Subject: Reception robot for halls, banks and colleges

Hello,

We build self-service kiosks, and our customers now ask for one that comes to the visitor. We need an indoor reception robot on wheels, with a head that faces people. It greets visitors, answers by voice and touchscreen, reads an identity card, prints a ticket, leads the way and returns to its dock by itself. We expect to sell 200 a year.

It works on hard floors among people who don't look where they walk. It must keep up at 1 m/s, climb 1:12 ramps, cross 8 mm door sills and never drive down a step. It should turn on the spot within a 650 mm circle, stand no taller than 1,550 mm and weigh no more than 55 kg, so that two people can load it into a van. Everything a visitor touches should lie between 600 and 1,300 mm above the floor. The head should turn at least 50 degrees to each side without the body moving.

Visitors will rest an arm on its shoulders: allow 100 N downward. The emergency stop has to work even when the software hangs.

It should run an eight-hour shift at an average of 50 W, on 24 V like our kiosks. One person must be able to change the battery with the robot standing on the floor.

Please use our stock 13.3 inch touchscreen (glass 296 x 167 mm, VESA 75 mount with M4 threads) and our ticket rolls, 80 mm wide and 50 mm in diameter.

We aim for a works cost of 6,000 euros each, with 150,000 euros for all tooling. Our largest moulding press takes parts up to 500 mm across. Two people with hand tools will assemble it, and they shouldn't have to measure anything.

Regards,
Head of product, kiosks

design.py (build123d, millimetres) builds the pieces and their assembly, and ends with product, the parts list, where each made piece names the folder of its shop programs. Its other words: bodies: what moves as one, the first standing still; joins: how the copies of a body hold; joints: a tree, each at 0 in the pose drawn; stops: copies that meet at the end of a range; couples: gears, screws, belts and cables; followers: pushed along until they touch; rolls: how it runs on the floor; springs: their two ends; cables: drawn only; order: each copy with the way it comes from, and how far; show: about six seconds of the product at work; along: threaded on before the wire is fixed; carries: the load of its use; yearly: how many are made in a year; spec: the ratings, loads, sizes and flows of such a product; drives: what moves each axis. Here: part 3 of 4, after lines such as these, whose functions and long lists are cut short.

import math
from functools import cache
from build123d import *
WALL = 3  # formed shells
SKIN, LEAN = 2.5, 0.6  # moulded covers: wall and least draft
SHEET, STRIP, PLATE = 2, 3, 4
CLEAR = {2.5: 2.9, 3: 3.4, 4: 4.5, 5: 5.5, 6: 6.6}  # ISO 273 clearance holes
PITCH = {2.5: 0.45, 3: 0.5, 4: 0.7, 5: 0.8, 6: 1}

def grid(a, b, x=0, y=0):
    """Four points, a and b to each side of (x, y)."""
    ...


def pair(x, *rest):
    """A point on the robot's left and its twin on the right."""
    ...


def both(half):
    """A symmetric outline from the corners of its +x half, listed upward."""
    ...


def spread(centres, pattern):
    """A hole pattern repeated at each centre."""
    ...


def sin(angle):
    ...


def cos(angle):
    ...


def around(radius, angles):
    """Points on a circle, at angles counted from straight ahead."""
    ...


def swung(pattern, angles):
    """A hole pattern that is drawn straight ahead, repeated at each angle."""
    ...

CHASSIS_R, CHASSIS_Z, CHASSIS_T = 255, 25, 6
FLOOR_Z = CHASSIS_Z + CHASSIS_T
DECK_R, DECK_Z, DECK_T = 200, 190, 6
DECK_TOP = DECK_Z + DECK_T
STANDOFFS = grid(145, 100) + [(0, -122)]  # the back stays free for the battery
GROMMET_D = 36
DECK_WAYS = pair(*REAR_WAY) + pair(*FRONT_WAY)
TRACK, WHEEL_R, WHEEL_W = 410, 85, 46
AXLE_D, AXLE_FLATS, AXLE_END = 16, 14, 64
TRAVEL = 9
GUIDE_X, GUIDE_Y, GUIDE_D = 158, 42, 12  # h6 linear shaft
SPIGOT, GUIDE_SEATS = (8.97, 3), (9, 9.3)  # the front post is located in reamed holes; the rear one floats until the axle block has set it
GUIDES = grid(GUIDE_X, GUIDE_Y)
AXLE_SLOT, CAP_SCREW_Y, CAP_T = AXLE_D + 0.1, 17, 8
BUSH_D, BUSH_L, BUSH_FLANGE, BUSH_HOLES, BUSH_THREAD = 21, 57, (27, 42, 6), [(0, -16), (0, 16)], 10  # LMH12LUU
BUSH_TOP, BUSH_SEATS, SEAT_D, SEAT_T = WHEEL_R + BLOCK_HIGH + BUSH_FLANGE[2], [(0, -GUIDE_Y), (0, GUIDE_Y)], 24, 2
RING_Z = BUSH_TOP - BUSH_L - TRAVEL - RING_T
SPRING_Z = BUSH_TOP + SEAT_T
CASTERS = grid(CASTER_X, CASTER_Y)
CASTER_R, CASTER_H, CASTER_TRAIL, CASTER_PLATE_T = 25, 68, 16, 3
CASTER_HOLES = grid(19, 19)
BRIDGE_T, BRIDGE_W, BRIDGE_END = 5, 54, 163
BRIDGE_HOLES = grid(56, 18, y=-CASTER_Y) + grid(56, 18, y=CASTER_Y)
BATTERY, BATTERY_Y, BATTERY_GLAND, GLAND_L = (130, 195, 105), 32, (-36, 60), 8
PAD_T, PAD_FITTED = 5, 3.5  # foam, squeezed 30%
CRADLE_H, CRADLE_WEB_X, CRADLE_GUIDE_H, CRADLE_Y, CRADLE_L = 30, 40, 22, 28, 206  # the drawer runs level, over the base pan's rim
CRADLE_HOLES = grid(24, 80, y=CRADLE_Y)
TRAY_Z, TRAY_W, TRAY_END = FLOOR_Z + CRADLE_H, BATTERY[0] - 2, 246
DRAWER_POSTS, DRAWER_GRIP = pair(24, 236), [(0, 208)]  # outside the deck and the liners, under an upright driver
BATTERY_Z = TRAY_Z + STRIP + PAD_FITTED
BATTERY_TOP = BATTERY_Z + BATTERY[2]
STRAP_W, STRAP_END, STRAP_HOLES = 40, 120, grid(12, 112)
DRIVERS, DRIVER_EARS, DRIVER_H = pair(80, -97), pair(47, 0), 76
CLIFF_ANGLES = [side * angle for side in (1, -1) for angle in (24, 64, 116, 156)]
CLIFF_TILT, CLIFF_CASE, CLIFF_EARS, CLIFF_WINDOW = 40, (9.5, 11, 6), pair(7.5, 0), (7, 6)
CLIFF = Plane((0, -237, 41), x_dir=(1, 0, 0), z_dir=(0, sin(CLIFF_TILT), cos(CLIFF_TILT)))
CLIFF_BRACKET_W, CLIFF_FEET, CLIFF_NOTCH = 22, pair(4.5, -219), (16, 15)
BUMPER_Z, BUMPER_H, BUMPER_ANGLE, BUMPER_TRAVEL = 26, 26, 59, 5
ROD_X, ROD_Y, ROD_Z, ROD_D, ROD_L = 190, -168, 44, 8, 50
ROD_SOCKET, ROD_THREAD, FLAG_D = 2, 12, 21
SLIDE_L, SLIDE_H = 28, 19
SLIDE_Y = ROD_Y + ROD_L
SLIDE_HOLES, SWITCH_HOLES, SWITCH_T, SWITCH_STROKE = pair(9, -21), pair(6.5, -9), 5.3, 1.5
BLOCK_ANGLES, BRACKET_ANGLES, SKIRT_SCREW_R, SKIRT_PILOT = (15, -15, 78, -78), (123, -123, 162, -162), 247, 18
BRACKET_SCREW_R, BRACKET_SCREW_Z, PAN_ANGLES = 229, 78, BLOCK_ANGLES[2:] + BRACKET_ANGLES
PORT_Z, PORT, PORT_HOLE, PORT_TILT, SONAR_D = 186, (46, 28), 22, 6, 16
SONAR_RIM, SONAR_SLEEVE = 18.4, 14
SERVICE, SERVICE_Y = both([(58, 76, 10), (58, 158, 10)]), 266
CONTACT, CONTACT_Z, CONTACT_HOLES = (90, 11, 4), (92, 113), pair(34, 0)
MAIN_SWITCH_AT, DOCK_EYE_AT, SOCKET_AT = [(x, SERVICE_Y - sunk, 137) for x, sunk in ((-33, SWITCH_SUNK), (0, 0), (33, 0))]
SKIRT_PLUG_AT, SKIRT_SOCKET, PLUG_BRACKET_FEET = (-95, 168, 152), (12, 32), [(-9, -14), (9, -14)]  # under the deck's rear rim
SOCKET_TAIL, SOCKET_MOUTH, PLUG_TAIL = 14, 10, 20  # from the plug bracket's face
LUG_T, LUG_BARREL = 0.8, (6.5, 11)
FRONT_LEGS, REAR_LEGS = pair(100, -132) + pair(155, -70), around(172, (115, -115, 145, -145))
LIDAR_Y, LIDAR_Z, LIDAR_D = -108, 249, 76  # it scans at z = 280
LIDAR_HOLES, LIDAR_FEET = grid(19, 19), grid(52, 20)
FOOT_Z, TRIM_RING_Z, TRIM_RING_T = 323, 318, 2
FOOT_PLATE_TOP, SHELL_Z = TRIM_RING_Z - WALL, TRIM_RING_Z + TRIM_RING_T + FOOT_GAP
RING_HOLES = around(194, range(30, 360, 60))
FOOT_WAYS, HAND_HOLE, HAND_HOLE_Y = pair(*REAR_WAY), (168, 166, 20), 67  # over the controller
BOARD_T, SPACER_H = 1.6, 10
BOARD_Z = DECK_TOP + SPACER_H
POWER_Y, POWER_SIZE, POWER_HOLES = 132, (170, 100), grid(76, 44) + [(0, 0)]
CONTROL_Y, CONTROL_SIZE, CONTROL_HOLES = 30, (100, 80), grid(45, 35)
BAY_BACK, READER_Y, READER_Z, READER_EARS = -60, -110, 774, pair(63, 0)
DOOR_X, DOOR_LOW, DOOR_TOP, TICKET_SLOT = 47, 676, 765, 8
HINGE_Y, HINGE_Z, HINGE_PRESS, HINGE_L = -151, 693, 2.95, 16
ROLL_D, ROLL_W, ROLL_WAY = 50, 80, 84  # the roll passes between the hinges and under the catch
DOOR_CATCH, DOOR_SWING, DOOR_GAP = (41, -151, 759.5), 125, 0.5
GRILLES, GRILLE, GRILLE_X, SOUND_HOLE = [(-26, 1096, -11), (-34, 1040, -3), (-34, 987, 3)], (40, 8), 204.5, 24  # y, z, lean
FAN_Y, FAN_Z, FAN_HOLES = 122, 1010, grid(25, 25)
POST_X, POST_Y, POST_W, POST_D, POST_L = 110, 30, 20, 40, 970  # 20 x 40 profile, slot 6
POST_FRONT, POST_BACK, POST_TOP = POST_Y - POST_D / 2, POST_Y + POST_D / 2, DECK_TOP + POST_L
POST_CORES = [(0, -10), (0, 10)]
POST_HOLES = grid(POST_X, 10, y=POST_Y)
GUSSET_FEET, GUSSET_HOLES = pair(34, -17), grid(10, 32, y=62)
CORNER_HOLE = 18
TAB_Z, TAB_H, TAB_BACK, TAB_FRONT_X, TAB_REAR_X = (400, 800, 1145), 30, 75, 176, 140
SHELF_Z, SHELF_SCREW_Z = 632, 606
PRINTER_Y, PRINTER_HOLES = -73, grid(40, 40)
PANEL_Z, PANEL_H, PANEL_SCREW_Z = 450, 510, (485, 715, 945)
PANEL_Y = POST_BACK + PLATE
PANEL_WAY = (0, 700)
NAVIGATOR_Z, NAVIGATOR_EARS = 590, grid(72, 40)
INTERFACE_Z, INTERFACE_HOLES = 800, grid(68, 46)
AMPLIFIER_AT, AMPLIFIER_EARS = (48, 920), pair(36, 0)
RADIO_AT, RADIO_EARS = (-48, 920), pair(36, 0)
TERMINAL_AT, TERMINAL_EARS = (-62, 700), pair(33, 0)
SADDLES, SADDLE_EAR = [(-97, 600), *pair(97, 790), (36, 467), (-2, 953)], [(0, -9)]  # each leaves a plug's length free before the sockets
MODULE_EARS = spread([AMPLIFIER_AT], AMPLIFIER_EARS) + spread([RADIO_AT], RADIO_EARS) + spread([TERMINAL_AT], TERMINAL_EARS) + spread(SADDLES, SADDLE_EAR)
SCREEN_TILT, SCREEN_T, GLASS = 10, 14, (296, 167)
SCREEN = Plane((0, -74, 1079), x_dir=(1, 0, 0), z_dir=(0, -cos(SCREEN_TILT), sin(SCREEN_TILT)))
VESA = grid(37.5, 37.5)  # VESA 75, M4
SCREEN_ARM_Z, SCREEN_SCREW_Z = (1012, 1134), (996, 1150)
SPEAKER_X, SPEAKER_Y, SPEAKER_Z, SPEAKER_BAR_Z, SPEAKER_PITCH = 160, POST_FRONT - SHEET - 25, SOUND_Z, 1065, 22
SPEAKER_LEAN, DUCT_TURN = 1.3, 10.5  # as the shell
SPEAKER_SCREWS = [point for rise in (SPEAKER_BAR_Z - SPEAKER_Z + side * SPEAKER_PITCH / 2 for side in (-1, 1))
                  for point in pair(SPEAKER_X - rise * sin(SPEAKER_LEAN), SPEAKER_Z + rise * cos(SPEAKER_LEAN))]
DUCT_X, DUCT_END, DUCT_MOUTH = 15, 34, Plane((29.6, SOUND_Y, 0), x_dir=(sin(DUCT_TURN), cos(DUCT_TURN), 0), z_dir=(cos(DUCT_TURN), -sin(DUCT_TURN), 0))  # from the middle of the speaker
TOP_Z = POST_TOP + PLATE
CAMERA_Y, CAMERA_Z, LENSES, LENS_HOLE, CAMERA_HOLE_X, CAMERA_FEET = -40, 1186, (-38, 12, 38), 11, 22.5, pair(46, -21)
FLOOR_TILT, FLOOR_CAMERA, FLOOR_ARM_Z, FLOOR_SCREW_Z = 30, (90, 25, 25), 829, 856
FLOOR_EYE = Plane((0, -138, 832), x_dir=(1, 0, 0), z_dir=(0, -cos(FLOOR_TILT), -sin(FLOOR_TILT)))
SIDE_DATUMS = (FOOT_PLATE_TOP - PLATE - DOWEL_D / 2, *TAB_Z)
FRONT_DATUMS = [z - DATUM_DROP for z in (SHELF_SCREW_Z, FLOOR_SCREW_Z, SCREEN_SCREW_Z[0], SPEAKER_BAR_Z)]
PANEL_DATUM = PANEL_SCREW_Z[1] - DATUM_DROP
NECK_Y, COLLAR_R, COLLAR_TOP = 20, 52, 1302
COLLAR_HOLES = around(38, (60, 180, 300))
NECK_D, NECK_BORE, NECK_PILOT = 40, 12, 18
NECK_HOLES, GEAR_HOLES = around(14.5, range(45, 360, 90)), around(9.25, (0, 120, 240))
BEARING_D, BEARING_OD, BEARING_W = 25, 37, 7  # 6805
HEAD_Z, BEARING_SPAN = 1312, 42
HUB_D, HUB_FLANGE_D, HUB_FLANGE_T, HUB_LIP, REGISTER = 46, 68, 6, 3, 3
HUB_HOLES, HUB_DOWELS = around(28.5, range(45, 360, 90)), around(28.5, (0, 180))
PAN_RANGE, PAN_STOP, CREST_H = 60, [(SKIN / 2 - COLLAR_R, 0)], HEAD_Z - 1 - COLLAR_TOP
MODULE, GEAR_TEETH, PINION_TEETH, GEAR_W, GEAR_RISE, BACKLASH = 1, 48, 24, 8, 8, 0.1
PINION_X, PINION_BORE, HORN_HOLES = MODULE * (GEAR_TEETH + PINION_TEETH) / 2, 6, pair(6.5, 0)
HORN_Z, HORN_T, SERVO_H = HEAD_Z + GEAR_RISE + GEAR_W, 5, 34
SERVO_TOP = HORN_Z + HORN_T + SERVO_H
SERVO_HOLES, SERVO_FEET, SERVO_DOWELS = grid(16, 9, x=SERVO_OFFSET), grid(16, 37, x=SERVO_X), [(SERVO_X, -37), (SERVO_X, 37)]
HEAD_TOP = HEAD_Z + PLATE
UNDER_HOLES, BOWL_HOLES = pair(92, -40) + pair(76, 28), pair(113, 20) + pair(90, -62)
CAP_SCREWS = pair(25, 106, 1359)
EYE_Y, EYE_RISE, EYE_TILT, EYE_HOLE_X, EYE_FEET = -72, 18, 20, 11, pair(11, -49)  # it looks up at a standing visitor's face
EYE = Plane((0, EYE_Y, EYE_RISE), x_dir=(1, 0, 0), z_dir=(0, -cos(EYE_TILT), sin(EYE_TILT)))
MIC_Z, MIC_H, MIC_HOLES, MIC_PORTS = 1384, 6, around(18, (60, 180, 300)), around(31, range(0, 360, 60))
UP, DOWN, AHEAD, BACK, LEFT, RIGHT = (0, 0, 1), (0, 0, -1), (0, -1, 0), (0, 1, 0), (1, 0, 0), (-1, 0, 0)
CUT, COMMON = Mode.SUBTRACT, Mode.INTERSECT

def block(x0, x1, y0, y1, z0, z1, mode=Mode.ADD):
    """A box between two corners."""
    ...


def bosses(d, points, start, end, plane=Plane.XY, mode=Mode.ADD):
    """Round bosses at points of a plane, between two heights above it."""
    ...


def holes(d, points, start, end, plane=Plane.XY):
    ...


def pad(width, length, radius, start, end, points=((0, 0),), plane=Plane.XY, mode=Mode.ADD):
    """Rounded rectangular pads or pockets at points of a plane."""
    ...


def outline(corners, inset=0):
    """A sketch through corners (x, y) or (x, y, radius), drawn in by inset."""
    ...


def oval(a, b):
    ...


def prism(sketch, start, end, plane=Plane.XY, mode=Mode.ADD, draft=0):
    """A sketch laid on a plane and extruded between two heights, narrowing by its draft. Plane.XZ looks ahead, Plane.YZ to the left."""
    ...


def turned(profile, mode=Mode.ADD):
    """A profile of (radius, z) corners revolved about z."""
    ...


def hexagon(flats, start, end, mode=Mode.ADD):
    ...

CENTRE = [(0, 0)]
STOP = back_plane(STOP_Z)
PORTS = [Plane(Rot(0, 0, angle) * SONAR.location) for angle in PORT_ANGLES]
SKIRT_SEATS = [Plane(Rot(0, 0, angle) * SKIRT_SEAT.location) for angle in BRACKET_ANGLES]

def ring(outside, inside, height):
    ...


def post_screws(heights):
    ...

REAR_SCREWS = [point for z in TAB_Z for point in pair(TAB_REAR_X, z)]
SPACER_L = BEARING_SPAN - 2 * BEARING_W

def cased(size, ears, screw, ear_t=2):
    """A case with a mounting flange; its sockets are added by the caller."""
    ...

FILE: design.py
@cache
def make_skirt_socket():
    """Snaps into its bracket, whose face is at z = 0."""
    a, b = (size / 2 for size in SKIRT_SOCKET)
    with BuildPart() as part:
        block(-a, a, -b, b, -SOCKET_TAIL, SOCKET_MOUTH)
        block(-a, a, -b - 3, b + 3, 0, 2)
        prism(outline(both([(b, -9), (b + 0.8, -SHEET - 0.1)])), -2, 2, Plane.YZ)  # catches
        prism(outline([(a, 6), (a + 0.8, 6), (a, 9)]), -2, 2, Plane.XZ)  # ramp for the plug's latch
        block(1 - a, a - 1, 1 - b, b - 1, 0, SOCKET_MOUTH, CUT)
    return part.part


@cache
def make_skirt_plug():
    """Its origin is the socket's."""
    a, b = (size / 2 for size in SKIRT_SOCKET)
    latch = [(0, PLUG_TAIL - 2), (0, PLUG_TAIL - 4), (a + 1, PLUG_TAIL - 4), (a + 1, 5.9), (a + 0.15, 5.9), (a + 1, 3.5), (a + 2, 3.5), (a + 2, PLUG_TAIL - 2)]
    with BuildPart() as part:
        block(1.1 - a, a - 1.1, 1.1 - b, b - 1.1, 0, PLUG_TAIL)
        block(-a, a, -b, b, SOCKET_MOUTH + 0.2, PLUG_TAIL)
        prism(outline(latch), -2, 2, Plane.XZ)
    return part.part


@cache
def make_charge_socket():
    with BuildPart() as part:
        turned([(0, -13), (3.25, -13), (3.25, -8), (4, -8), (4, 0), (5, 0), (5, 2), (2.8, 2), (2.8, -7), (1, -7), (1, 0), (0, 0)])
    return part.part


@cache
def make_panel_nut(d, flats, height):
    with BuildPart() as part:
        hexagon(flats, 0, height)
        holes(d, CENTRE, 0, height)
    return part.part


@cache
def make_stop_button():
    with BuildPart() as part:
        turned([(0, -38), (10, -38), (10, -14), (11, -14), (11, 0), (15, 0), (15, 7), (9, 7), (9, 14), (20, 14), (20, 25, 6), (0, 27)])
    return part.part


@cache
def make_navigation_computer():
    with BuildPart() as part:
        cased((130, 120, 46), NAVIGATOR_EARS, 4)
        with Locations((0, 0, 42)), GridLocations(8, 0, 15, 1):
            Box(4.5, 120, 8, mode=CUT)
        for y in (-60, 60):
            with Locations((0, y, 18)), GridLocations(24, 0, 5, 1):
                Box(15, 8, 9)
    return part.part


@cache
def make_interface_computer():
    with BuildPart() as part:
        pad(146, 102, 3, 0, BOARD_T)
        holes(3.2, INTERFACE_HOLES, 0, BOARD_T)
        block(-25, 25, -22, 22, BOARD_T, 20)
        with Locations((0, 0, 14)), GridLocations(6, 0, 8, 1):
            Box(3.5, 44, 14, mode=CUT)
        for y in (-44, 44):
            with Locations((0, y, 6)), GridLocations(20, 0, 6, 1):
                Box(14, 14, 9)
    return part.part


@cache
def make_amplifier():
    with BuildPart() as part:
        cased((62, 44, 20), AMPLIFIER_EARS, 3)
        pad(12, 8, 1, 6, 14, grid(15, 22))
    return part.part


@cache
def make_radio():
    with BuildPart() as part:
        cased((62, 44, 20), RADIO_EARS, 3)
        pad(14, 8, 1, 6, 14, [(0, -22)])
        bosses(8, [(22, 12)], -110, -22, Plane.XZ)  # aerial
    return part.part


@cache
def make_terminal_block():
    with BuildPart() as part:
        cased((56, 22, 18), TERMINAL_EARS, 3)
        with Locations((0, 0, 18)), GridLocations(9, 11, 6, 2):
            Box(5, 8, 3)  # levers
    return part.part


@cache
def make_printer():
    with BuildPart() as part:
        pad(112, 130, 5, 0, 108)
        mouth = DOOR_LOW + TICKET_SLOT / 2 - SHELF_Z
        block(-42, 42, -65, -50, mouth - 1.5, mouth + 1.5, CUT)
        block(-ROLL_WAY / 2, ROLL_WAY / 2, -65, 0, mouth + 16, 108, CUT)
        bosses(ROLL_D, [(-34, mouth + 15.5 + ROLL_D / 2)], -ROLL_W / 2, ROLL_W / 2, Plane.YZ)  # 80 x 50 thermal roll
        holes(4, PRINTER_HOLES, 0, 8)
    return part.part


@cache
def make_card_reader():
    with BuildPart() as part:
        pad(98, 68, 4, -18, 2)
        pad(92, 62, 3, 2, 5.3)
        pad(136, 14, 3, -4, -1.2)
        bosses(7.5, READER_EARS, -4, 0)
        holes(3.2, READER_EARS, -4, 0)
    return part.part


@cache
def make_touchscreen():
    """Its origin is the middle of the glass."""
    with BuildPart() as part:
        pad(*GLASS, 1, -WALL, 0)
        pad(312, 180, 3, -WALL - SCREEN_T, -WALL)
        holes(4, VESA, -WALL - SCREEN_T, -WALL - 6)
    return part.part


@cache
def make_speaker():
    """It plays along z, and is screwed by either long side."""
    with BuildPart() as part:
        pad(50, 100, 4, -15, 15)
        loft([Plane.XY.offset(z) * oval(a, b) for z, a, b in ((8, 8, 12), (15, 20, 42))], mode=CUT)
        for start in (-25, 17):
            holes(4, [(SPEAKER_BAR_Z - SPEAKER_Z + y, 0) for y in (-SPEAKER_PITCH / 2, SPEAKER_PITCH / 2)], start, start + 8, Plane.YZ)
    return part.part


@cache
def make_fan():
    with BuildPart() as part:
        pad(60, 60, 4, 0, 15)
        holes(57, CENTRE, 0, 15)
        bosses(26, CENTRE, 0, 14)
        with Locations((0, 0, 1)), PolarLocations(21, 4):
            Box(18, 2.5, 2)
        with Locations((0, 0, 8.5)), PolarLocations(19, 7):
            Box(16, 12, 1, rotation=(40, 0, 0))
        holes(4.3, FAN_HOLES, 0, 15)
    return part.part


@cache
def make_depth_camera():
    with BuildPart() as part:
        pad(100, 19, 4, 0, 21)
        bosses(10, [(x, 0) for x in LENSES], 21, 25.5)
        holes(3, pair(CAMERA_HOLE_X, 0), 0, 6)
    return part.part


@cache
def make_floor_camera():
    """Its origin is the middle of its front glass."""
    width, height, depth = FLOOR_CAMERA
    with BuildPart() as part:
        pad(width, height, 10, -depth, 0)
        holes(8, CENTRE + pair(25, 0), -0.5, 0)
        holes(3, pair(CAMERA_HOLE_X, 0), -depth, 6 - depth)
    return part.part


@cache
def make_face_camera():
    with BuildPart() as part:
        pad(34, 34, 3, 0, 14)
        bosses(14, CENTRE, 14, 30)
        holes(9, CENTRE, 29, 30)
        holes(3, pair(EYE_HOLE_X, 0), 0, 6)
    return part.part


@cache
def make_microphone_ring():
    with BuildPart() as part:
        bosses(72, CENTRE, -BOARD_T, 0)
        bosses(6, MIC_PORTS, 0, MIC_H)
        block(-6, 6, -4, 4, -6, -BOARD_T)
        holes(2.4, MIC_HOLES, -BOARD_T, 0)
    return part.part


@cache
def make_servo():
    with BuildPart() as part:
        pad(46.5, 28.5, 3, 0, SERVO_H, [(12, 0)])
        holes(8.06, CENTRE, 0, 8)
        holes(2.5, SERVO_HOLES, SERVO_H - 6, SERVO_H)
    return part.part


@cache
def make_servo_horn():
    with BuildPart() as part:
        bosses(20, CENTRE, 0, HORN_T - 0.2)
        bosses(8, CENTRE, 0, HORN_T + 8)
        bosses(PINION_BORE - 0.05, CENTRE, -3, 0)
        holes(2.5, HORN_HOLES, 0, HORN_T)
    return part.part


def make_bearing_inner():
    return ring(28.8, BEARING_D, BEARING_W)


def make_bearing_outer():
    return ring(BEARING_OD, 29.2, BEARING_W)


@cache
def make_corner_bracket():
    """Stands on z = 0, against a post at y = 0."""
    with BuildPart() as part:
        prism(outline([(0, 0), (0, 28), (-4, 28), (-28, 4), (-28, 0)]), -10, 10, Plane.YZ)
        block(-7.5, 7.5, -28, -4, 4, 28, CUT)
        holes(CLEAR[5], [(0, -CORNER_HOLE)], 0, 4)
        holes(CLEAR[5], [(0, CORNER_HOLE)], 0, 4, Plane.XZ)
    return part.part


@cache
def make_slot_nut():
    """Its origin is on the post's face; the slot runs along x."""
    with BuildPart() as part:
        prism(outline(both([(3.2, -5.4), (5.2, -3.4), (5.2, -1.8), (2.9, -1.8), (2.9, -0.6)])), -5, 5, Plane.YZ)
        holes(5, CENTRE, -6, 0)
    return part.part


@cache
def make_grommet(t):
    r = GROMMET_D / 2
    with BuildPart() as part:
        turned([(r - 3, -2, 1), (r + 1, -2), (r + 1, 0), (r, 0), (r, t), (r + 3, t), (r + 3, t + 2, 1), (r - 3, t + 2, 1)])
    return part.part


@cache
def make_cable_bush():
    r = NECK_BORE / 2 + 0.02
    with BuildPart() as part:
        turned([(5, -20), (r - 0.5, -20), (r, -19), (r, 0), (7, 0), (7, 1.5), (5, 1.5, 1)])
    return part.part

@cache
def make_cable_saddle():
    with BuildPart() as part:
        pad(36, 38, 3, -3, 3, [(0, 19)], Plane.XZ)
        pad(32, 34, 1, -3, 3, [(0, 19)], Plane.XZ, CUT)
        block(-0.5, 0.5, -3, 3, 30, 38, CUT)
        pad(8, 16, 2, 0, SHEET, [(0, -6)])
        holes(CLEAR[3], SADDLE_EAR, 0, SHEET)
    return part.part


@cache
def make_lock_nut(d):
    """ISO 7040."""
    flats, body, height = {5: (8, 4.7, 6.2), 6: (10, 5.2, 7)}[d]
    with BuildPart() as part:
        hexagon(flats, 0, body)
        turned([(0, body), (0.47 * flats, body), (0.4 * flats, height), (0, height)])
        holes(d, CENTRE, 0, height)
    return part.part


@cache
def make_spacer(d, flats, height):
    with BuildPart() as part:
        hexagon(flats, 0, height)
        bosses(d, CENTRE, -5, 0)
        holes(d, CENTRE, height - 2 * d - 1, height)
    return part.part


@cache
def make_insert():
    with BuildPart() as part:
        bosses(5, CENTRE, -8, 0)
        holes(4, CENTRE, -8, 0)
    return part.part


@cache
def make_pin(d, length):
    with BuildPart() as part:
        bosses(d, CENTRE, 0, length)
        chamfer(part.edges().filter_by(GeomType.CIRCLE), 0.25)
    return part.part


@cache
def make_cap_screw(d, length):
    """ISO 4762."""
    head, key = {2.5: (4.5, 2), 3: (5.5, 2.5), 4: (7, 3), 5: (8.5, 4), 6: (10, 5)}[d]
    with BuildPart() as part:
        turned([(0, -length), (0.38 * d, -length), (d / 2, 0.12 * d - length), (d / 2, 0), (head / 2, 0), (head / 2, 0.9 * d), (0.45 * head, d), (0, d)])
        hexagon(key, 0.45 * d, d, CUT)
    return part.part


@cache
def make_button_screw(d, length):
    """ISO 7380."""
    head, key = {3: (5.7, 2), 4: (7.6, 2.5), 5: (9.5, 3), 6: (10.5, 4)}[d]
    with BuildPart() as part:
        with BuildSketch(Plane.XZ):
            with BuildLine():
                dome = ThreePointArc((head / 2, 0.08 * d), (0.45 * head, 0.23 * d), (0.6 * key, 0.55 * d))
                Polyline(dome @ 1, (0, 0.55 * d), (0, -length), (0.38 * d, -length), (d / 2, 0.12 * d - length), (d / 2, 0), (head / 2, 0), dome @ 0)
            make_face()
        revolve(axis=Axis.Z)
        hexagon(key, 0.22 * d, d, CUT)
    return part.part


@cache
def make_flange_screw(d, length):
    """ISO 7380-2."""
    flange, t = {4: (9.4, 0.8), 6: (13.6, 1.2)}[d]
    with BuildPart() as part:
        add(make_button_screw(d, length))
        bosses(flange, CENTRE, 0, t)
    return part.part


@cache
def make_tapping_screw(d, length):
    with BuildPart() as part:
        turned([(0, -length), (0.1 * d, -length), (d / 2, 0.8 * d - length), (d / 2, 0), (0.95 * d, 0), (0.95 * d, 0.83 * d, 0.35 * d), (0, 0.83 * d)])
        block(-d / 2, d / 2, -0.1 * d, 0.1 * d, 0.38 * d, d, CUT)
        block(-0.1 * d, 0.1 * d, -d / 2, d / 2, 0.38 * d, d, CUT)
    return part.part


# ---------------------------------------------------------------- where the copies lie

def on(plane, points=CENTRE, height=0):
    return [plane.location * Pos(x, y, height) for x, y in points]


def upright(points, z):
    return on(Plane.XY, points, z)


def inverted(points, z):
    return [place * Rot(0, 180, 0) for place in upright(points, z)]


def facing(way, points, y):
    """At points (x, z), looking ahead or back."""
    return [Plane((x, y, z), x_dir=LEFT if way == AHEAD else RIGHT, z_dir=way).location for x, z in points]


HERE = [Location()]
NECK = [(0, NECK_Y)]
WHEELS = [Plane((side * TRACK / 2, 0, WHEEL_R), x_dir=UP, z_dir=(side, 0, 0)).location for side in (1, -1)]
RODS = pair(ROD_X, ROD_Z)
CAP_Z = WHEEL_R - AXLE_FLATS / 2 - CAP_T
PAN_UNDER = CHASSIS_Z - WALL - 0.1  # the formed sheet stays a tenth thicker on the pan's flat
BOARD_HOLES = spread([(0, POWER_Y)], POWER_HOLES) + spread([(0, CONTROL_Y)], CONTROL_HOLES)
GUSSETS = [Pos(side * (POST_X - POST_W / 2), POST_Y, DECK_TOP) * Rot(0, 0, -90 * side) for side in (1, -1)]
CORNERS = [Pos(x, y, FOOT_PLATE_TOP) * Rot(0, 0, 180 * (y > POST_Y)) for x, y in grid(POST_X, POST_D / 2, y=POST_Y)]
TABS = [Pos(side * (POST_X + POST_W / 2), 0, z) * Rot(0, 90 - 90 * side, 0) for z in TAB_Z for side in (1, -1)]
PANEL = Plane((0, PANEL_Y, 0), x_dir=RIGHT, z_dir=BACK)
FRONT_SCREWS = [point for z in TAB_Z for point in pair(TAB_FRONT_X, z)]
GUSSET_SLOTS = [place * hole for place in GUSSETS for hole in on(Plane.XZ, GUSSET_HOLES)]
CORNER_SLOTS = [place * hole for place in CORNERS for hole in on(Plane.XZ, [(0, CORNER_HOLE)])]
TAB_SLOTS = [place * hole for place in TABS for hole in on(Plane.YZ, [(POST_Y + y, 0) for _, y in POST_CORES])]
FRONT_SLOTS = facing(AHEAD, post_screws([SHELF_SCREW_Z, SPEAKER_BAR_Z, *SCREEN_SCREW_Z, FLOOR_SCREW_Z]), POST_FRONT)
PANEL_SLOTS = facing(BACK, post_screws(PANEL_SCREW_Z), POST_BACK)
CLIFFS = [Rot(0, 0, angle) * CLIFF.location for angle in CLIFF_ANGLES]
PACK, GLAND = [(0, BATTERY_Y)], (BATTERY_GLAND[0], BATTERY_Y + BATTERY[1] / 2 + GLAND_L, BATTERY_Z + BATTERY_GLAND[1])
LUGS = facing(AHEAD, [(0, z) for z in CONTACT_Z], SERVICE_Y)
SPEAKERS = {side: Pos(side * SPEAKER_X, 0, SPEAKER_Z) * Rot(0, -side * SPEAKER_LEAN, 0) for side in (1, -1)}
DUCTS = [place * Rot(0, 90 - 90 * side, 0) for side, place in SPEAKERS.items()]
FACE_EYE = Plane(Pos(0, NECK_Y, HEAD_TOP) * EYE.location)


def raised(places, height):
    return [place * Pos(0, 0, height) for place in places]


def behind(plane, points, depth):
    """At points that lie depth under a plane, looking away from it."""
    return [place * Rot(180, 0, 0) for place in on(plane, points, -depth)]


PLACES = {
    "Chassis plate": upright(CENTRE, CHASSIS_Z),
    "Caster bridge": [Pos(0, 0, FLOOR_Z) * Rot(0, 0, turn) for turn in (0, 180)],
    "Bridge screw": upright(BRIDGE_HOLES, FLOOR_Z + BRIDGE_T),
    "Caster plate": upright(CASTERS, 0),
    "Caster fork": upright(CASTERS, 0),
    "Caster wheel": [Pos(x, y + CASTER_TRAIL, CASTER_R) * Rot(0, 90, 0) for x, y in CASTERS],
    "Caster screw": inverted(spread(CASTERS, CASTER_HOLES), CASTER_H - CASTER_PLATE_T),
    "Standoff": upright(STANDOFFS, FLOOR_Z),
    "Guide post": upright(GUIDES, FLOOR_Z - SPIGOT[1]),
    "Spigot screw": inverted(GUIDES, CHASSIS_Z) + upright(GUIDES, DECK_TOP),
    "Chassis screw": inverted(STANDOFFS, CHASSIS_Z),
    "Stop collar": upright(GUIDES, FLOOR_Z),
    "Stop ring": upright(GUIDES, RING_Z),
    "Axle block": upright(pair(GUIDE_X, 0), WHEEL_R),
    "Guide bush": upright(GUIDES, BUSH_TOP),
    "Spring seat": upright(GUIDES, BUSH_TOP),
    "Bush screw": upright(spread(GUIDES, BUSH_HOLES), SPRING_Z),
    "Axle cap": upright(pair(GUIDE_X, 0), CAP_Z),
    "Axle screw": inverted(grid(GUIDE_X, CAP_SCREW_Y), CAP_Z),
    "Hub stator": WHEELS,
    "Hub rotor": WHEELS,
    "Hub cover": WHEELS,
    "Hub bearing": [wheel * Pos(0, 0, z) for wheel in WHEELS for z in (-22, 14)],
    "Tyre": WHEELS,
    "Wheel spring": upright(GUIDES, SPRING_Z),
    "Spring guide": upright(GUIDES, DECK_Z),
    "Battery cradle": upright(CENTRE, FLOOR_Z),
    "Cradle screw": upright(CRADLE_HOLES, FLOOR_Z + SHEET),
    "Drawer post": upright(DRAWER_POSTS, FLOOR_Z),
    "Battery tray": upright(CENTRE, TRAY_Z),
    "Battery pad": upright(PACK, TRAY_Z + STRIP) + upright(PACK, BATTERY_TOP + PAD_FITTED - PAD_T),
    "Battery": upright(PACK, BATTERY_Z),
    "Battery strap": upright(PACK, TRAY_Z + STRIP),
    "Strap screw": upright(spread(PACK, STRAP_HOLES), TRAY_Z + STRIP + SHEET),
    "Drawer screw": upright(DRAWER_POSTS, TRAY_Z + STRIP),
    "Motor driver": upright(DRIVERS, FLOOR_Z),
    "Driver screw": upright(spread(DRIVERS, DRIVER_EARS), FLOOR_Z + SHEET),
    "Cliff bracket": [Rot(0, 0, angle) for angle in CLIFF_ANGLES],
    "Cliff screw": upright(swung(CLIFF_FEET, CLIFF_ANGLES), FLOOR_Z + SHEET),
    "Cliff sensor": CLIFFS,
    "Sensor screw": [place * ear for place in CLIFFS for ear in upright(CLIFF_EARS, SHEET)],
    "Bumper carrier": HERE,
    "Bumper strip": HERE,
    "Bumper rod": facing(BACK, RODS, ROD_Y),
    "Rod screw": facing(AHEAD, RODS, ROD_Y - 7),
    "Bumper spring": facing(BACK, RODS, ROD_Y + ROD_SOCKET),
    "Bumper guide": upright(pair(ROD_X, SLIDE_Y), FLOOR_Z),
    "Guide screw": inverted(spread(pair(ROD_X, SLIDE_Y), SLIDE_HOLES), CHASSIS_Z),
    "Bumper flag": facing(BACK, RODS, SLIDE_Y),
    "Flag screw": facing(BACK, RODS, SLIDE_Y + SHEET),
    "Bumper switch": upright(pair(ROD_X, SLIDE_Y), FLOOR_Z + SLIDE_H),
    "Switch plunger": upright(pair(ROD_X, SLIDE_Y), FLOOR_Z + SLIDE_H),
    "Switch screw": upright(spread(pair(ROD_X, SLIDE_Y), SWITCH_HOLES), FLOOR_Z + SLIDE_H + SWITCH_T),
    "Deck": upright(CENTRE, DECK_Z),
    "Deck screw": upright(STANDOFFS, DECK_TOP),
    "Deck grommet": upright(DECK_WAYS, DECK_Z),
    "Board spacer": upright(BOARD_HOLES, DECK_TOP) + on(PANEL, spread([(0, INTERFACE_Z)], INTERFACE_HOLES)),
    "Power board": upright([(0, POWER_Y)], BOARD_Z),
    "Controller board": upright([(0, CONTROL_Y)], BOARD_Z),
    "Board screw": upright(BOARD_HOLES, BOARD_Z + BOARD_T) + on(PANEL, spread([(0, INTERFACE_Z)], INTERFACE_HOLES), SPACER_H + BOARD_T),
    "Lidar bracket": upright([(0, LIDAR_Y)], DECK_TOP),
    "Lidar": upright([(0, LIDAR_Y)], LIDAR_Z),
    "Lidar screw": inverted(spread([(0, LIDAR_Y)], LIDAR_HOLES), LIDAR_Z - SHEET),
    "Bracket screw": upright(spread([(0, LIDAR_Y)], LIDAR_FEET), DECK_TOP + SHEET) + inverted(CAMERA_FEET, POST_TOP - SHEET)
                     + inverted(spread([SKIRT_PLUG_AT[:2]], PLUG_BRACKET_FEET), DECK_Z - SHEET),
    "Plug bracket": [Pos(SKIRT_PLUG_AT)],
    **dict.fromkeys(["Skirt socket", "Skirt plug"], facing(BACK, [SKIRT_PLUG_AT[::2]], SKIRT_PLUG_AT[1])),
    "Base pan": inverted(CENTRE, CHASSIS_Z - WALL),
    "Front skirt": HERE,
    "Rear skirt": HERE,
    "Skirt block": [Rot(0, 0, angle) for angle in BLOCK_ANGLES],
    "Skirt bracket": [Rot(0, 0, angle) for angle in BRACKET_ANGLES],
    "Seam strip": [Rot(0, 0, angle) for angle in (90, -90)],
    "Skirt screw": inverted(around(SKIRT_SCREW_R, BLOCK_ANGLES[:2]), CHASSIS_Z) + inverted(around(SKIRT_SCREW_R, BLOCK_ANGLES[2:]), PAN_UNDER),
    "Pan screw": inverted(around(BRACKET_SCREW_R, BRACKET_ANGLES), CHASSIS_Z) + inverted(around(SKIRT_SCREW_R, BRACKET_ANGLES), PAN_UNDER),
    "Service screw": raised([seat.location for seat in SKIRT_SEATS], 0.05),
    "Port bezel": [port.location for port in PORTS],
    "Ultrasonic sensor": [port.location for port in PORTS],
    "Sensor nut": [place for port in PORTS for place in behind(port, CENTRE, SONAR_SLEEVE)] + facing(AHEAD, [DOCK_EYE_AT[::2]], SERVICE_Y - SKIN),
    "Service panel": HERE,
    "Charge contact": facing(BACK, [(0, z) for z in CONTACT_Z], SERVICE_Y),
    "Contact screw": facing(AHEAD, spread([(0, z) for z in CONTACT_Z], CONTACT_HOLES), SERVICE_Y - SKIN),
    "Ring terminal": LUGS,
    "Terminal washer": raised(LUGS, LUG_T),
    "Terminal screw": raised(LUGS, LUG_T + 0.5),
    "Dock eye": facing(BACK, [DOCK_EYE_AT[::2]], SERVICE_Y),
    "Main switch": facing(BACK, [MAIN_SWITCH_AT[::2]], MAIN_SWITCH_AT[1]),
    "Charge socket": facing(BACK, [SOCKET_AT[::2]], SERVICE_Y),
    "Socket nut": facing(AHEAD, [SOCKET_AT[::2]], SERVICE_Y - SKIN),
    "Window liner": HERE,
    "Rear liner": HERE,
    "Liner screw": upright(FRONT_LEGS + REAR_LEGS, DECK_TOP + WALL),
    "Frame post": upright(pair(POST_X, POST_Y), DECK_TOP),
    "Post screw": inverted(POST_HOLES, DECK_Z) + upright(POST_HOLES, TOP_Z),
    "Datum pin": [Plane((side * (POST_X - POST_W / 2), POST_Y, z), z_dir=(side, 0, 0)).location for z in SIDE_DATUMS for side in (1, -1)]
                 + facing(AHEAD, post_screws(FRONT_DATUMS), POST_Y) + facing(BACK, post_screws([PANEL_DATUM]), POST_Y),
    "Slot nut": [place * Rot(0, 0, 90) for place in GUSSET_SLOTS + CORNER_SLOTS + TAB_SLOTS + FRONT_SLOTS + PANEL_SLOTS],
    "Gusset": GUSSETS,
    "Gusset screw": raised(GUSSET_SLOTS, STRIP) + [place * foot for place in GUSSETS for foot in upright(GUSSET_FEET, STRIP)],
    "Foot plate": upright(CENTRE, FOOT_PLATE_TOP - PLATE),
    "Grommet": upright(FOOT_WAYS, FOOT_PLATE_TOP - PLATE) + on(PANEL, [PANEL_WAY], -PLATE),
    "Corner bracket": CORNERS,
    "Corner screw": raised(CORNER_SLOTS, PLATE),
    "Foot screw": [place * Pos(0, -CORNER_HOLE, PLATE) for place in CORNERS],
    "Foot nut": [place * Pos(0, -CORNER_HOLE, -PLATE) * Rot(0, 180, 0) for place in CORNERS],
    "Foot ring": upright(CENTRE, TRIM_RING_Z),
    "Trim ring": upright(CENTRE, TRIM_RING_Z),
    "Ring screw": upright(RING_HOLES, TRIM_RING_Z + TRIM_RING_T),
    "Shell tab": TABS,
    "Tab screw": raised(TAB_SLOTS, PLATE),
    "Printer shelf": HERE,
    "Printer": upright([(0, PRINTER_Y)], SHELF_Z),
    "Printer screw": inverted(spread([(0, PRINTER_Y)], PRINTER_HOLES), SHELF_Z - SHEET),
    "Speaker bar": facing(AHEAD, [(0, SPEAKER_BAR_Z)], POST_FRONT),
    "Speaker": [place * Plane((0, SPEAKER_Y, 0), x_dir=(0, side, 0), z_dir=(side, 0, 0)).location for side, place in SPEAKERS.items()],
    "Speaker screw": facing(BACK, SPEAKER_SCREWS, POST_FRONT),
    "Speaker duct": DUCTS,
    "Speaker gasket": [place * DUCT_MOUTH.location for place in DUCTS],
    "Floor camera arm": HERE,
    "Floor camera": on(FLOOR_EYE),
    "Screen bracket": HERE,
    "Frame screw": raised(FRONT_SLOTS, SHEET),
    "Touchscreen": on(SCREEN),
    "Screen surround": HERE,
    "Screen screw": behind(SCREEN, VESA, WALL + SCREEN_T + SHEET),
    "Electronics panel": on(PANEL, height=-PLATE),
    "Panel screw": raised(PANEL_SLOTS, PLATE),
    "Navigation computer": on(PANEL, [(0, NAVIGATOR_Z)]),
    "Computer screw": on(PANEL, spread([(0, NAVIGATOR_Z)], NAVIGATOR_EARS), SHEET),
    "Interface computer": on(PANEL, [(0, INTERFACE_Z)], SPACER_H),
    "Amplifier": on(PANEL, [AMPLIFIER_AT]),
    "Radio": on(PANEL, [RADIO_AT]),
    "Terminal block": on(PANEL, [TERMINAL_AT]),
    "Cable saddle": on(PANEL, SADDLES),
    "Module screw": on(PANEL, MODULE_EARS, SHEET),
    "Top plate": upright(CENTRE, POST_TOP),
    "Camera bracket": HERE,
    "Depth camera": facing(AHEAD, [(0, CAMERA_Z)], CAMERA_Y),
    "Camera screw": facing(BACK, pair(CAMERA_HOLE_X, CAMERA_Z), CAMERA_Y + SHEET) + behind(FACE_EYE, pair(EYE_HOLE_X, 0), SHEET)
                    + behind(FLOOR_EYE, pair(CAMERA_HOLE_X, 0), FLOOR_CAMERA[2] + SHEET),
    **dict.fromkeys(["Front shell", "Rear shell", "Waist insert", "Door frame", "Printer door", "Left trim", "Right trim", "Fan duct", "Shoulder cover"], HERE),
    **{f"{level} {side} {kind}": HERE for kind in ("block", "boss") for level in ("Low", "Middle", "Top") for side in ("left", "right")},
    "Insert": facing(BACK, FRONT_SCREWS, 0),
    "Shell screw": facing(BACK, FRONT_SCREWS, PLATE) + facing(BACK, REAR_SCREWS, TAB_BACK + 5),
    "Card reader": upright([(0, READER_Y)], READER_Z),
    "Reader screw": inverted(spread([(0, READER_Y)], READER_EARS), READER_Z - 4),
    "Hinge pin": [Plane((side * (ROLL_WAY / 2 + HINGE_L), HINGE_Y, HINGE_Z), z_dir=(-side, 0, 0)).location for side in (1, -1)],
    "Door magnet": facing(AHEAD, [DOOR_CATCH[::2]], DOOR_CATCH[1]) + facing(BACK, [DOOR_CATCH[::2]], DOOR_CATCH[1]),
    "Speaker grille": [Plane((side * GRILLE_X, y, z), x_dir=(0, -sin(lean), cos(lean)), z_dir=(side, 0, 0)).location for side in (1, -1) for y, z, lean in GRILLES],
    "Fan": facing(AHEAD, [(0, FAN_Z)], FAN_Y),
    "Fan screw": facing(AHEAD, spread([(0, FAN_Z)], FAN_HOLES), FAN_Y - 15),
    "Stop button": on(STOP, height=0.1),
    "Stop nut": on(STOP, height=-WALL - 4.15),
    "Neck post": upright(NECK, TOP_Z),
    "Neck screw": inverted(spread(NECK, NECK_HOLES), POST_TOP),
    "Neck collar": upright(NECK, TOP_Z + WALL),
    "Collar screw": upright(spread(NECK, COLLAR_HOLES), TOP_Z + 2 * WALL),
    "Neck hub": upright(NECK, HEAD_Z),
    "Bearing inner": upright(NECK, HEAD_Z - BEARING_SPAN) + upright(NECK, HEAD_Z - BEARING_W),
    "Bearing outer": upright(NECK, HEAD_Z - BEARING_SPAN) + upright(NECK, HEAD_Z - BEARING_W),
    "Inner spacer": upright(NECK, HEAD_Z - BEARING_W - SPACER_L),
    "Outer spacer": upright(NECK, HEAD_Z - BEARING_W - SPACER_L),
    "Pan stop screw": inverted(spread(NECK, PAN_STOP), HEAD_Z),
    "Pan stop nut": upright(spread(NECK, PAN_STOP), HEAD_TOP),
    "Head plate": upright(NECK, HEAD_Z),
    "Hub screw": upright(spread(NECK, HUB_HOLES), HEAD_TOP),
    "Head dowel": upright(spread(NECK, HUB_DOWELS), HEAD_Z - 5) + upright(spread(NECK, SERVO_DOWELS), HEAD_Z),
    "Neck gear": upright(NECK, HEAD_Z),
    "Gear screw": upright(spread(NECK, GEAR_HOLES), HORN_Z),
    "Cable bush": inverted(NECK, TOP_Z - REGISTER) + upright(NECK, HORN_Z + 3),
    "Pinion": [Pos(PINION_X, NECK_Y, HORN_Z - GEAR_W) * Rot(0, 0, 180 / PINION_TEETH)],
    "Servo horn": [Pos(PINION_X, NECK_Y, HORN_Z) * Rot(0, 0, 180 / PINION_TEETH)],
    "Pinion screw": [Pos(PINION_X, NECK_Y, HORN_Z) * Rot(0, 0, 180 / PINION_TEETH) * hole for hole in inverted(HORN_HOLES, -GEAR_W)],
    "Servo": upright([(PINION_X, NECK_Y)], HORN_Z + HORN_T),
    "Servo bracket": upright(NECK, HEAD_TOP),
    "Servo screw": upright(spread([(PINION_X, NECK_Y)], SERVO_HOLES), SERVO_TOP + SHEET),
    "Eye bracket": upright(NECK, HEAD_TOP),
    "Face camera": on(FACE_EYE),
    "Head screw": upright(spread(NECK, SERVO_FEET + EYE_FEET), HEAD_TOP + SHEET),
    **dict.fromkeys(["Head underside", "Head bowl", "Visor", "Head cap"], upright(NECK, 0)),
    "Underside screw": upright(spread(NECK, UNDER_HOLES), HEAD_TOP),
    "Bowl screw": upright(spread(NECK, BOWL_HOLES), HEAD_TOP + WALL),
    "Microphone ring": upright(NECK, MIC_Z),
    "Microphone seal": upright(spread(NECK, MIC_PORTS), MIC_Z + MIC_H),
    "Microphone screw": inverted(spread(NECK, MIC_HOLES), MIC_Z - BOARD_T),
    "Crown screw": [place for x, y, z in CAP_SCREWS for place in facing(BACK, [(x, z)], NECK_Y + y)],
}


# ---------------------------------------------------------------- the product

def copies(name, *numbers):
    """The names of all copies of a piece, or of the numbered ones."""
    return [f"{name}-{k}" for k in numbers or range(1, len(PLACES[name]) + 1)]


def each(*names):
    return [copy for name in names for copy in copies(name)]


def made(material, finish, *names):
    return {name: {"folder": name.lower().replace(" ", "_"), "material": material, "finish": finish} for name in names}


def unit(name, finish, material, grams, *threads):
    return {"bought": name, "finish": finish, "material": material, "grams": grams, **({"threads": sum(threads, [])} if threads else {})}


def tapped(d, points, start, end, plane=Plane.XY, male=False, pitch=None):
    spot = lambda x, y, z: list(plane.from_local_coords((x, y, z)))
    return [{"male": male, "d": d, "pitch": pitch or PITCH[d], "from": spot(x, y, start), "to": spot(x, y, end)} for x, y in points]


def standard(size, *names):
    return {name: {"bought": size} for name in names}


WHITE, BLACK, DARK, GREY = "#f4f4f2 paint", "#0d0d0f paint", "#242427 paint", "#77797a paint"
STEEL, ALUMINIUM = "mild steel S235", "aluminium 6061-T6"
HUB_MOTOR = "6.5 inch hub servo motor 24 V 150 W, 5 N m, with Hall sensors, 1024 line encoder and solid tyre"
CASTER = "swivel plate castor 50 mm, polyurethane wheel, ball race, 40 kg"
SERVO = "bus servo 12 V 6 W, 0.5 N m, with magnetic absolute encoder"
MICROSWITCH = "sealed microswitch 30 V 1 A, sprung plunger"
STOP_BUTTON = "emergency stop button 22 mm, latching, 2 NC, 24 V 5 A"
BLOCKS = [name for name in PLACES if name.endswith(("left block", "right block"))]
BOSSES = [name for name in PLACES if name.endswith("boss")]
SPEAKER_HOLES = [(SPEAKER_BAR_Z - SPEAKER_Z + y, 0) for y in (-SPEAKER_PITCH / 2, SPEAKER_PITCH / 2)]

PIECES = {
    **made(STEEL, "black paint", "Chassis plate"),
    **made(STEEL, "zinc steel", "Caster bridge", "Axle cap", "Battery cradle", "Battery tray", "Battery strap", "Cliff bracket", "Plug bracket", "Bumper flag", "Gusset", "Shell tab", "Printer shelf",
           "Screen bracket", "Speaker bar", "Camera bracket", "Servo bracket", "Eye bracket", "Lidar bracket", "Spring seat", "Skirt bracket", "Floor camera arm"),
    **made(ALUMINIUM, "aluminium", "Standoff", "Axle block", "Stop collar", "Deck", "Electronics panel", "Top plate", "Neck post", "Neck hub",
           "Inner spacer", "Outer spacer", "Head plate"),
    **made(ALUMINIUM, "black paint", "Foot plate"),
    **made("aluminium 6063-T6", "aluminium", "Frame post"),
    **made("stainless steel 303", "stainless steel", "Bumper rod", "Neck gear"),
    **made("hardened shaft steel", "steel", "Guide post"),
    **made("spring steel", "blackened steel", "Wheel spring", "Bumper spring"),
    **made("brass C260", "nickel", "Charge contact"),
    **made("acetal (POM)", "white plastic", "Spring guide"),
    **made("brass C360", "brass", "Pinion"),
    **made("rubber EPDM", "black rubber", "Stop ring", "Bumper strip"),
    **made("foam", "dark grey foam", "Battery pad", "Microphone seal", "Speaker gasket"),
    **made("FR4", "green plastic", "Power board", "Controller board"),
    **made("ABS", WHITE, "Front shell", "Rear shell", "Front skirt", "Rear skirt", "Foot ring"),
    **made("ABS", "black plastic", "Base pan", "Window liner", "Rear liner", "Skirt block", "Speaker grille"),
    **made("acrylic", "#1c1d20 plastic", "Trim ring"),
    **made("PC", "#17171b plastic", "Visor"),
    **made("ABS", WHITE, "Head bowl"),
    **made("ABS", BLACK, "Screen surround", "Waist insert", "Shoulder cover", "Neck collar", "Head underside", "Service panel"),
    **made("ABS", DARK, "Head cap"),
    **made("ABS", GREY, "Port bezel"),
    **made("PA12", WHITE, "Printer door", "Left trim", "Right trim"),
    **made("PA12", "black plastic", "Bumper carrier", "Bumper guide", "Door frame", "Fan duct", "Speaker duct", "Seam strip", *BLOCKS, *BOSSES),
    "Hub stator": unit(HUB_MOTOR, "copper", "steel", 1350),
    "Hub rotor": unit(HUB_MOTOR, "aluminium", "aluminium", 950),
    "Hub cover": unit(HUB_MOTOR, "aluminium", "aluminium", 170),
    "Hub bearing": unit(HUB_MOTOR, "steel", "steel", 18),
    "Tyre": unit(HUB_MOTOR, "black rubber", "rubber", 480),
    "Guide bush": unit("linear ball bearing LMH12LUU, 12 x 21 x 57, oval flange", "steel", "steel", 100),
    "Caster plate": unit(CASTER, "zinc steel", "steel", 90),
    "Caster fork": unit(CASTER, "zinc steel", "steel", 80),
    "Caster wheel": unit(CASTER, "grey plastic", "PA6", 45),
    "Battery": unit("lithium iron phosphate battery pack 24 V 20 Ah with protection board, thermistor and XT60 lead", "#1f5fbf plastic", "ABS", 5000),
    "Motor driver": unit("servo driver 24 V 15 A, RS-485, separate logic supply, two isolated quick-stop inputs, shorts its motor when unpowered", "dark grey paint", "aluminium", 280),
    "Cliff sensor": unit("infrared distance sensor 20 to 150 mm, narrow beam, 5 V 0.1 W, output to 2.5 V", "black plastic", "ABS", 2),
    "Bumper switch": unit(MICROSWITCH, "black plastic", "PA6", 2),
    "Switch plunger": unit(MICROSWITCH, "#c0281e plastic", "PA6", 0.1),
    "Hinge pin": unit("knurled pin 3 x 16", "steel", "steel", 1),
    "Datum pin": unit("slotted pin ISO 8752 3 x 24", "blackened steel", "steel", 1),
    "Ultrasonic sensor": unit("ultrasonic sensor 5 V 0.05 W, M16x1 barrel", "#77797a plastic", "ABS", 12, tapped(SONAR_D, CENTRE, 0, -22, male=True, pitch=1)),
    "Dock eye": unit("infrared docking receiver 5 V 0.05 W, two zones, serial output, M16x1 barrel", "black plastic", "PC", 6, tapped(SONAR_D, CENTRE, 0, -16, male=True, pitch=1)),
    "Sensor nut": unit("panel nut M16x1", "black plastic", "PA6", 1, tapped(SONAR_D, CENTRE, 0, 4, pitch=1)),
    "Ring terminal": unit("crimp ring terminal M3, 1.5 mm2, angled", "nickel", "copper", 1),
    "Lidar": unit("2D lidar 12 m, 5 V 2.3 W", "black plastic", "ABS", 190, tapped(3, LIDAR_HOLES, 0, 6)),
    "Main switch": unit("snap-in rocker switch 24 V 10 A", "black plastic", "PA6", 5),
    "Skirt socket": unit("keyed panel socket, 14 ways at 4.2 mm, 9 A, snap-in", "white plastic", "PA6", 9),
    "Skirt plug": unit("keyed latching plug, 14 ways at 4.2 mm, 9 A", "white plastic", "PA6", 7),
    "Stop button": unit(STOP_BUTTON, "#c0281e plastic", "PA6", 50, tapped(22, CENTRE, 0, -14, male=True, pitch=1)),
    "Stop nut": unit("panel nut M22x1", "black plastic", "PA6", 3, tapped(22, CENTRE, 0, 4, pitch=1)),
    "Navigation computer": unit("fanless box computer 24 V 12 W, wide-range input", "dark grey paint", "aluminium", 950),
    "Interface computer": unit("single-board computer 12 V 5 W with heat sink", "#1d6b3c plastic", "FR4", 190),
    "Amplifier": unit("class D audio amplifier module 24 V, wide-range input up to 32 V, two channels", "black paint", "aluminium", 90),
    "Radio": unit("Wi-Fi radio module 12 V 1.5 W", "black plastic", "ABS", 70),
    "Terminal block": unit("lever terminal block, 6 ways, 20 A", "#e07a1f plastic", "PA6", 35),
    "Printer": unit("kiosk ticket printer 80 mm, 24 V wide-range input, with cutter and 80 x 50 roll", "black plastic", "ABS", 1100, tapped(4, PRINTER_HOLES, 0, 8)),
    "Card reader": unit("identity card reader module 5 V 0.5 W", "#62666e plastic", "ABS", 130),
    "Touchscreen": unit("13.3 inch open-frame touchscreen 12 V 6 W, VESA 75", "#1e1f24 plastic", "glass", 1250, tapped(4, VESA, -WALL - SCREEN_T, -WALL - 6)),
    "Speaker": unit("boxed loudspeaker 8 ohm 10 W", "black plastic", "ABS", 210, tapped(4, SPEAKER_HOLES, -25, -17, Plane.YZ), tapped(4, SPEAKER_HOLES, 25, 17, Plane.YZ)),
    "Fan": unit("fan 60 x 15, 12 V 1 W", "black plastic", "PA6", 35),
    "Depth camera": unit("structured-light depth camera 5 V 2 W", "#3c3f4a plastic", "aluminium", 70, tapped(3, pair(CAMERA_HOLE_X, 0), 0, 6)),
    "Floor camera": unit("stereo depth camera 87 x 58 degrees, 5 V 2 W", "black paint", "aluminium", 72,
                         tapped(3, pair(CAMERA_HOLE_X, 0), -FLOOR_CAMERA[2], 6 - FLOOR_CAMERA[2])),
    "Face camera": unit("USB camera module 2 megapixels, 5 V 0.7 W", "black plastic", "aluminium", 30, tapped(3, pair(EYE_HOLE_X, 0), 0, 6)),
    "Microphone ring": unit("six-microphone array 5 V 0.5 W", "#1d6b3c plastic", "FR4", 18),
    "Servo": unit(SERVO, "black plastic", "aluminium", 74, tapped(2.5, SERVO_HOLES, SERVO_H, SERVO_H - 6)),
    "Servo horn": unit(SERVO, "aluminium", "aluminium", 8, tapped(2.5, HORN_HOLES, 0, HORN_T - 0.2)),
    "Corner bracket": unit("cast corner bracket 28 x 28 x 20", "aluminium", "aluminium", 14),
    "Slot nut": unit("T-slot nut M5 for slot 6, with spring ball", "zinc steel", "steel", 2, tapped(5, CENTRE, -0.6, -5.4)),
    "Deck grommet": unit("open grommet for a 36 hole in 6 mm", "black rubber", "rubber", 5),
    "Grommet": unit("open grommet for a 36 hole in 4 mm", "black rubber", "rubber", 4),
    "Cable bush": unit("ribbed push-in cable bush for a 12 hole", "black plastic", "PA6", 1),
    "Cable saddle": unit("screw-mount wire saddle", "white plastic", "PA6", 2),
    "Board spacer": unit("hexagon spacer M3 x 10, male and female", "brass", "brass", 2, tapped(3, CENTRE, 0, -5, male=True), tapped(3, CENTRE, SPACER_H, SPACER_H - 7)),
    "Drawer post": unit("hexagon spacer M4 x 30, male and female", "zinc steel", "steel", 10, tapped(4, CENTRE, 0, -5, male=True), tapped(4, CENTRE, CRADLE_H, CRADLE_H - 9)),
    **standard("BEARING 6805", "Bearing inner", "Bearing outer"),
    **standard("JACK 5.5x2.1", "Charge socket"),
    **standard("ISO4035 M8x1", "Socket nut"),
    **standard("INSERT M4x8", "Insert"),
    **standard("MAGNET 6x3", "Door magnet"),
    **standard("ISO2338 3x8", "Head dowel"),
    **standard("DIN137 M3", "Terminal washer"),
    **standard("ISO7040 M5", "Foot nut"),
    **standard("ISO7040 M6", "Pan stop nut"),

    "Spigot screw": unit("flanged button screw ISO 7380-2 M6x12", "blackened steel", "steel", 5, tapped(6, CENTRE, 0, -12, male=True)),
    **dict.fromkeys(["Shell screw", "Service screw", "Drawer screw"], unit("flanged button screw ISO 7380-2 M4x10", "zinc steel", "steel", 1.5, tapped(4, CENTRE, 0, -10, male=True))),
    **standard("ISO4762 M2.5x6", "Servo screw", "Sensor screw"),
    **standard("ISO4762 M2.5x12", "Pinion screw"),
    **standard("ISO4762 M3x5", "Terminal screw"),
    **standard("ISO4762 M3x6", "Contact screw", "Cliff screw", "Board screw", "Lidar screw", "Module screw", "Camera screw", "Head screw"),
    **standard("ISO4762 M3x8", "Bowl screw"),
    **standard("ISO4762 M3x20", "Gear screw"),
    **standard("ISO4762 M4x6", "Driver screw", "Computer screw"),
    **standard("ISO4762 M4x8", "Bracket screw", "Liner screw", "Printer screw", "Speaker screw", "Screen screw"),
    **standard("ISO4762 M4x10", "Flag screw", "Collar screw"),
    **standard("ISO4762 M4x12", "Neck screw"),
    **standard("ISO4762 M4x16", "Rod screw", "Bush screw"),
    **standard("ISO4762 M5x8", "Gusset screw", "Frame screw"),
    **standard("ISO4762 M5x10", "Bridge screw", "Corner screw", "Panel screw", "Tab screw"),
    **standard("ISO4762 M5x16", "Post screw", "Foot screw"),
    **standard("ISO4762 M6x12", "Pan stop screw"),
    **standard("ISO4762 M6x20", "Axle screw", "Deck screw"),
    **standard("ISO7380 M3x10", "Hub screw"),
    **standard("ISO7380 M4x8", "Caster screw", "Cradle screw", "Strap screw"),
    **standard("ISO7380 M4x10", "Ring screw"),
    **standard("ISO7380 M4x12", "Pan screw"),
    **standard("ISO7380 M6x20", "Chassis screw"),
    **standard("TAPPING 2.2x6.5", "Microphone screw"),
    **standard("TAPPING 2.2x13", "Switch screw"),
    **standard("TAPPING 2.9x13", "Reader screw", "Underside screw", "Crown screw"),
    **standard("TAPPING 3.9x22", "Guide screw", "Skirt screw"),
    **standard("TAPPING 3.9x25", "Fan screw"),
}

SIDES = [("left", 1, 1), ("right", -1, 2)]  # name, sign of x, copy number
CASTER_NUMBERS = range(1, len(CASTERS) + 1)

BODIES = {
    "frame": copies("Chassis plate"),
    **{f"{side} slide": [f"{name}-{k}" for name in ("Axle block", "Axle cap", "Hub stator")] + copies("Bush screw", *range(4 * k - 3, 4 * k + 1))
       + [copy for name in ("Guide bush", "Spring seat", "Axle screw") for copy in copies(name, 2 * k - 1, 2 * k)]
       for side, _, k in SIDES},
    **{f"{side} wheel": [f"{name}-{k}" for name in ("Hub rotor", "Hub cover", "Tyre")] + copies("Hub bearing", 2 * k - 1, 2 * k)
       for side, _, k in SIDES},
    **{f"fork {k}": copies("Caster fork", k) for k in CASTER_NUMBERS},
    **{f"caster {k}": copies("Caster wheel", k) for k in CASTER_NUMBERS},
    "bumper": each("Bumper carrier", "Bumper strip", "Bumper rod", "Rod screw", "Bumper flag", "Flag screw"),
    **{f"plunger {k}": copies("Switch plunger", k) for _, _, k in SIDES},
    "door": each("Printer door", "Hinge pin") + copies("Door magnet", 1),
    "head": each("Neck hub", "Bearing outer", "Outer spacer", "Pan stop screw", "Pan stop nut", "Head plate", "Hub screw", "Head dowel", "Servo", "Servo bracket", "Servo screw", "Eye bracket",
                 "Face camera", "Head screw", "Head underside", "Head bowl", "Visor", "Head cap", "Underside screw", "Bowl screw", "Microphone ring",
                 "Microphone seal", "Microphone screw", "Crown screw") + copies("Camera screw", 3, 4),
    "pinion": each("Pinion", "Servo horn", "Pinion screw"),
}

JOINS = [
    *[[buffer, post, "press"] for buffer, post in zip(copies("Stop ring"), copies("Guide post"))],
    ["Battery pad-1", "Battery tray-1", "glue"], ["Battery pad-2", "Battery strap-1", "glue"],
    *[[seal, "Microphone ring-1", "glue"] for seal in copies("Microphone seal")],
    ["Bumper strip-1", "Bumper carrier-1", "glue"],
    *[[copy, "Front skirt-1", "glue"] for copy in each("Skirt block", "Seam strip") + copies("Port bezel", 1, 2, 3)],
    *[[copy, "Rear skirt-1", "glue"] for copy in copies("Port bezel", 4, 5, 6) + copies("Service panel")],
    *[[pin, f"Frame post-{k % 2 + 1}", "press"] for k, pin in enumerate(copies("Datum pin"))],
    *[[dowel, "Neck hub-1" if k < 2 else "Head plate-1", "press"] for k, dowel in enumerate(copies("Head dowel"))],
    *[[f"Speaker duct-{k}", f"{name}-{k}", "glue"] for _, _, k in SIDES for name in ("Speaker", "Speaker gasket")],
    ["Main switch-1", "Service panel-1", "snap"], ["Skirt socket-1", "Plug bracket-1", "snap"], ["Skirt plug-1", "Skirt socket-1", "snap"],
    *[[copy, "Front shell-1", "glue"] for copy in each(*BLOCKS, "Waist insert", "Door frame", "Left trim", "Right trim")],
    *[[copy, "Rear shell-1", "glue"] for copy in each(*BOSSES, "Fan duct")],
    *[[insert, host, "press"] for insert, host in zip(copies("Insert"), each(*BLOCKS))],  # knurled and melted in
    *[[grille, "Left trim-1" if k < 3 else "Right trim-1", "glue"] for k, grille in enumerate(copies("Speaker grille"))],
    ["Screen surround-1", "Touchscreen-1", "glue"],  # double-sided tape
    *[[pin, "Printer door-1", "press"] for pin in copies("Hinge pin")],
    ["Door magnet-1", "Printer door-1", "glue"], ["Door magnet-2", "Door frame-1", "glue"],
    ["Cable bush-1", "Neck post-1", "press"], ["Cable bush-2", "Neck gear-1", "press"],
    ["Visor-1", "Head bowl-1", "glue"],
]


def joint(name, kind, base, moves, at, axis, **more):
    return {"name": name, "type": kind, "on": base, "moves": moves, "at": at, "axis": axis, **more}


JOINTS = [
    # a wheel drops below the casters only into a dip of the floor, or when the robot is lifted
    *[joint(f"{side} suspension", "slide", "frame", f"{side} slide", (sign * GUIDE_X, 0, WHEEL_R), UP, range=[-TRAVEL, TRAVEL]) for side, sign, _ in SIDES],
    *[joint(f"{side} wheel", "hinge", f"{side} slide", f"{side} wheel", (sign * TRACK / 2, 0, WHEEL_R), LEFT) for side, sign, _ in SIDES],
    *[joint(f"swivel {k}", "hinge", "frame", f"fork {k}", (x, y, CASTER_H - 10), UP) for k, (x, y) in enumerate(CASTERS, 1)],
    *[joint(f"caster {k}", "hinge", f"fork {k}", f"caster {k}", (x, y + CASTER_TRAIL, CASTER_R), LEFT) for k, (x, y) in enumerate(CASTERS, 1)],
    joint("bumper", "slide", "frame", "bumper", (0, SLIDE_Y, ROD_Z), BACK, range=[0, BUMPER_TRAVEL]),
    *[joint(f"{side} switch", "slide", "frame", f"plunger {k}", (sign * ROD_X, SLIDE_Y, FLOOR_Z + SLIDE_H + SWITCH_T / 2), BACK, range=[0, SWITCH_STROKE]) for side, sign, k in SIDES],
    joint("printer door", "hinge", "frame", "door", (0, HINGE_Y, HINGE_Z), LEFT, range=[0, DOOR_SWING], holds_by=copies("Door magnet")),
    joint("head pan", "hinge", "frame", "head", (0, NECK_Y, HEAD_Z), UP, range=[-PAN_RANGE, PAN_RANGE]),
    joint("pinion", "hinge", "head", "pinion", (PINION_X, NECK_Y, HORN_Z), UP),
]


def put(names, way=None, travel=60):
    names = each(names) if isinstance(names, str) and names in PLACES else [names] if isinstance(names, str) else names
    return [{"put": names, **({"from": list(way), "travel": travel} if way else {})}]


def along_axis(name, *numbers, travel=30, sense=1):
    """Screws, pins and the like, each from the way that its own axis points."""
    ways = {}
    for copy in copies(name, *numbers):
        axis = Plane(PLACES[name][int(copy.rpartition("-")[2]) - 1]).z_dir * sense
        ways.setdefault(tuple(round(v, 4) + 0 for v in axis), []).append(copy)
    return [step for way, names in ways.items() for step in put(names, way, travel)]


def group(name, steps, way, travel=100):
    """Built on the bench, then put in as one."""
    return [{"group": name, "steps": steps}, *put("@" + name, way, travel)]


def span(first, last):
    return range(first, last + 1)


def port_steps(*ports):
    return along_axis("Port bezel", *ports) + along_axis("Ultrasonic sensor", *ports) + along_axis("Sensor nut", *ports)


def caster_steps(k):
    return put([f"Caster {name}-{k}" for name in ("plate", "fork", "wheel")], DOWN) + along_axis("Caster screw", *span(4 * k - 3, 4 * k), travel=80)


# Service, with the robot standing on the floor:
#   the rear skirt (four screws from outside) is drawn back 200 on its slack leads and freed by one plug. It bares the fuses and the battery's plug;
#     two upright screws at the rim then free the battery's drawer, which slides straight out backward. No fixed lead crosses its way.
#   the rear shell (six screws) bares the computers and, through the foot plate, the controller; with the computers' panel off, printer and reader come out between the posts.
# A wheel, a caster or the front skirt is changed on a stand; for the screen, head, collar and shoulder cover come off before the front shell.
ORDER = [
    *put("Chassis plate"),
    *[step for k in (1, 2) for step in group(f"caster row {k}", put(f"Caster bridge-{k}") + caster_steps(k) + caster_steps(k + 2), UP)],
    *along_axis("Bridge screw"),
    *put("Skirt bracket", UP), *along_axis("Pan screw", *span(1, 4), travel=20),
    *put("Battery cradle", UP), *along_axis("Cradle screw"), *along_axis("Drawer post"),
    *put("Motor driver", UP), *along_axis("Driver screw"),
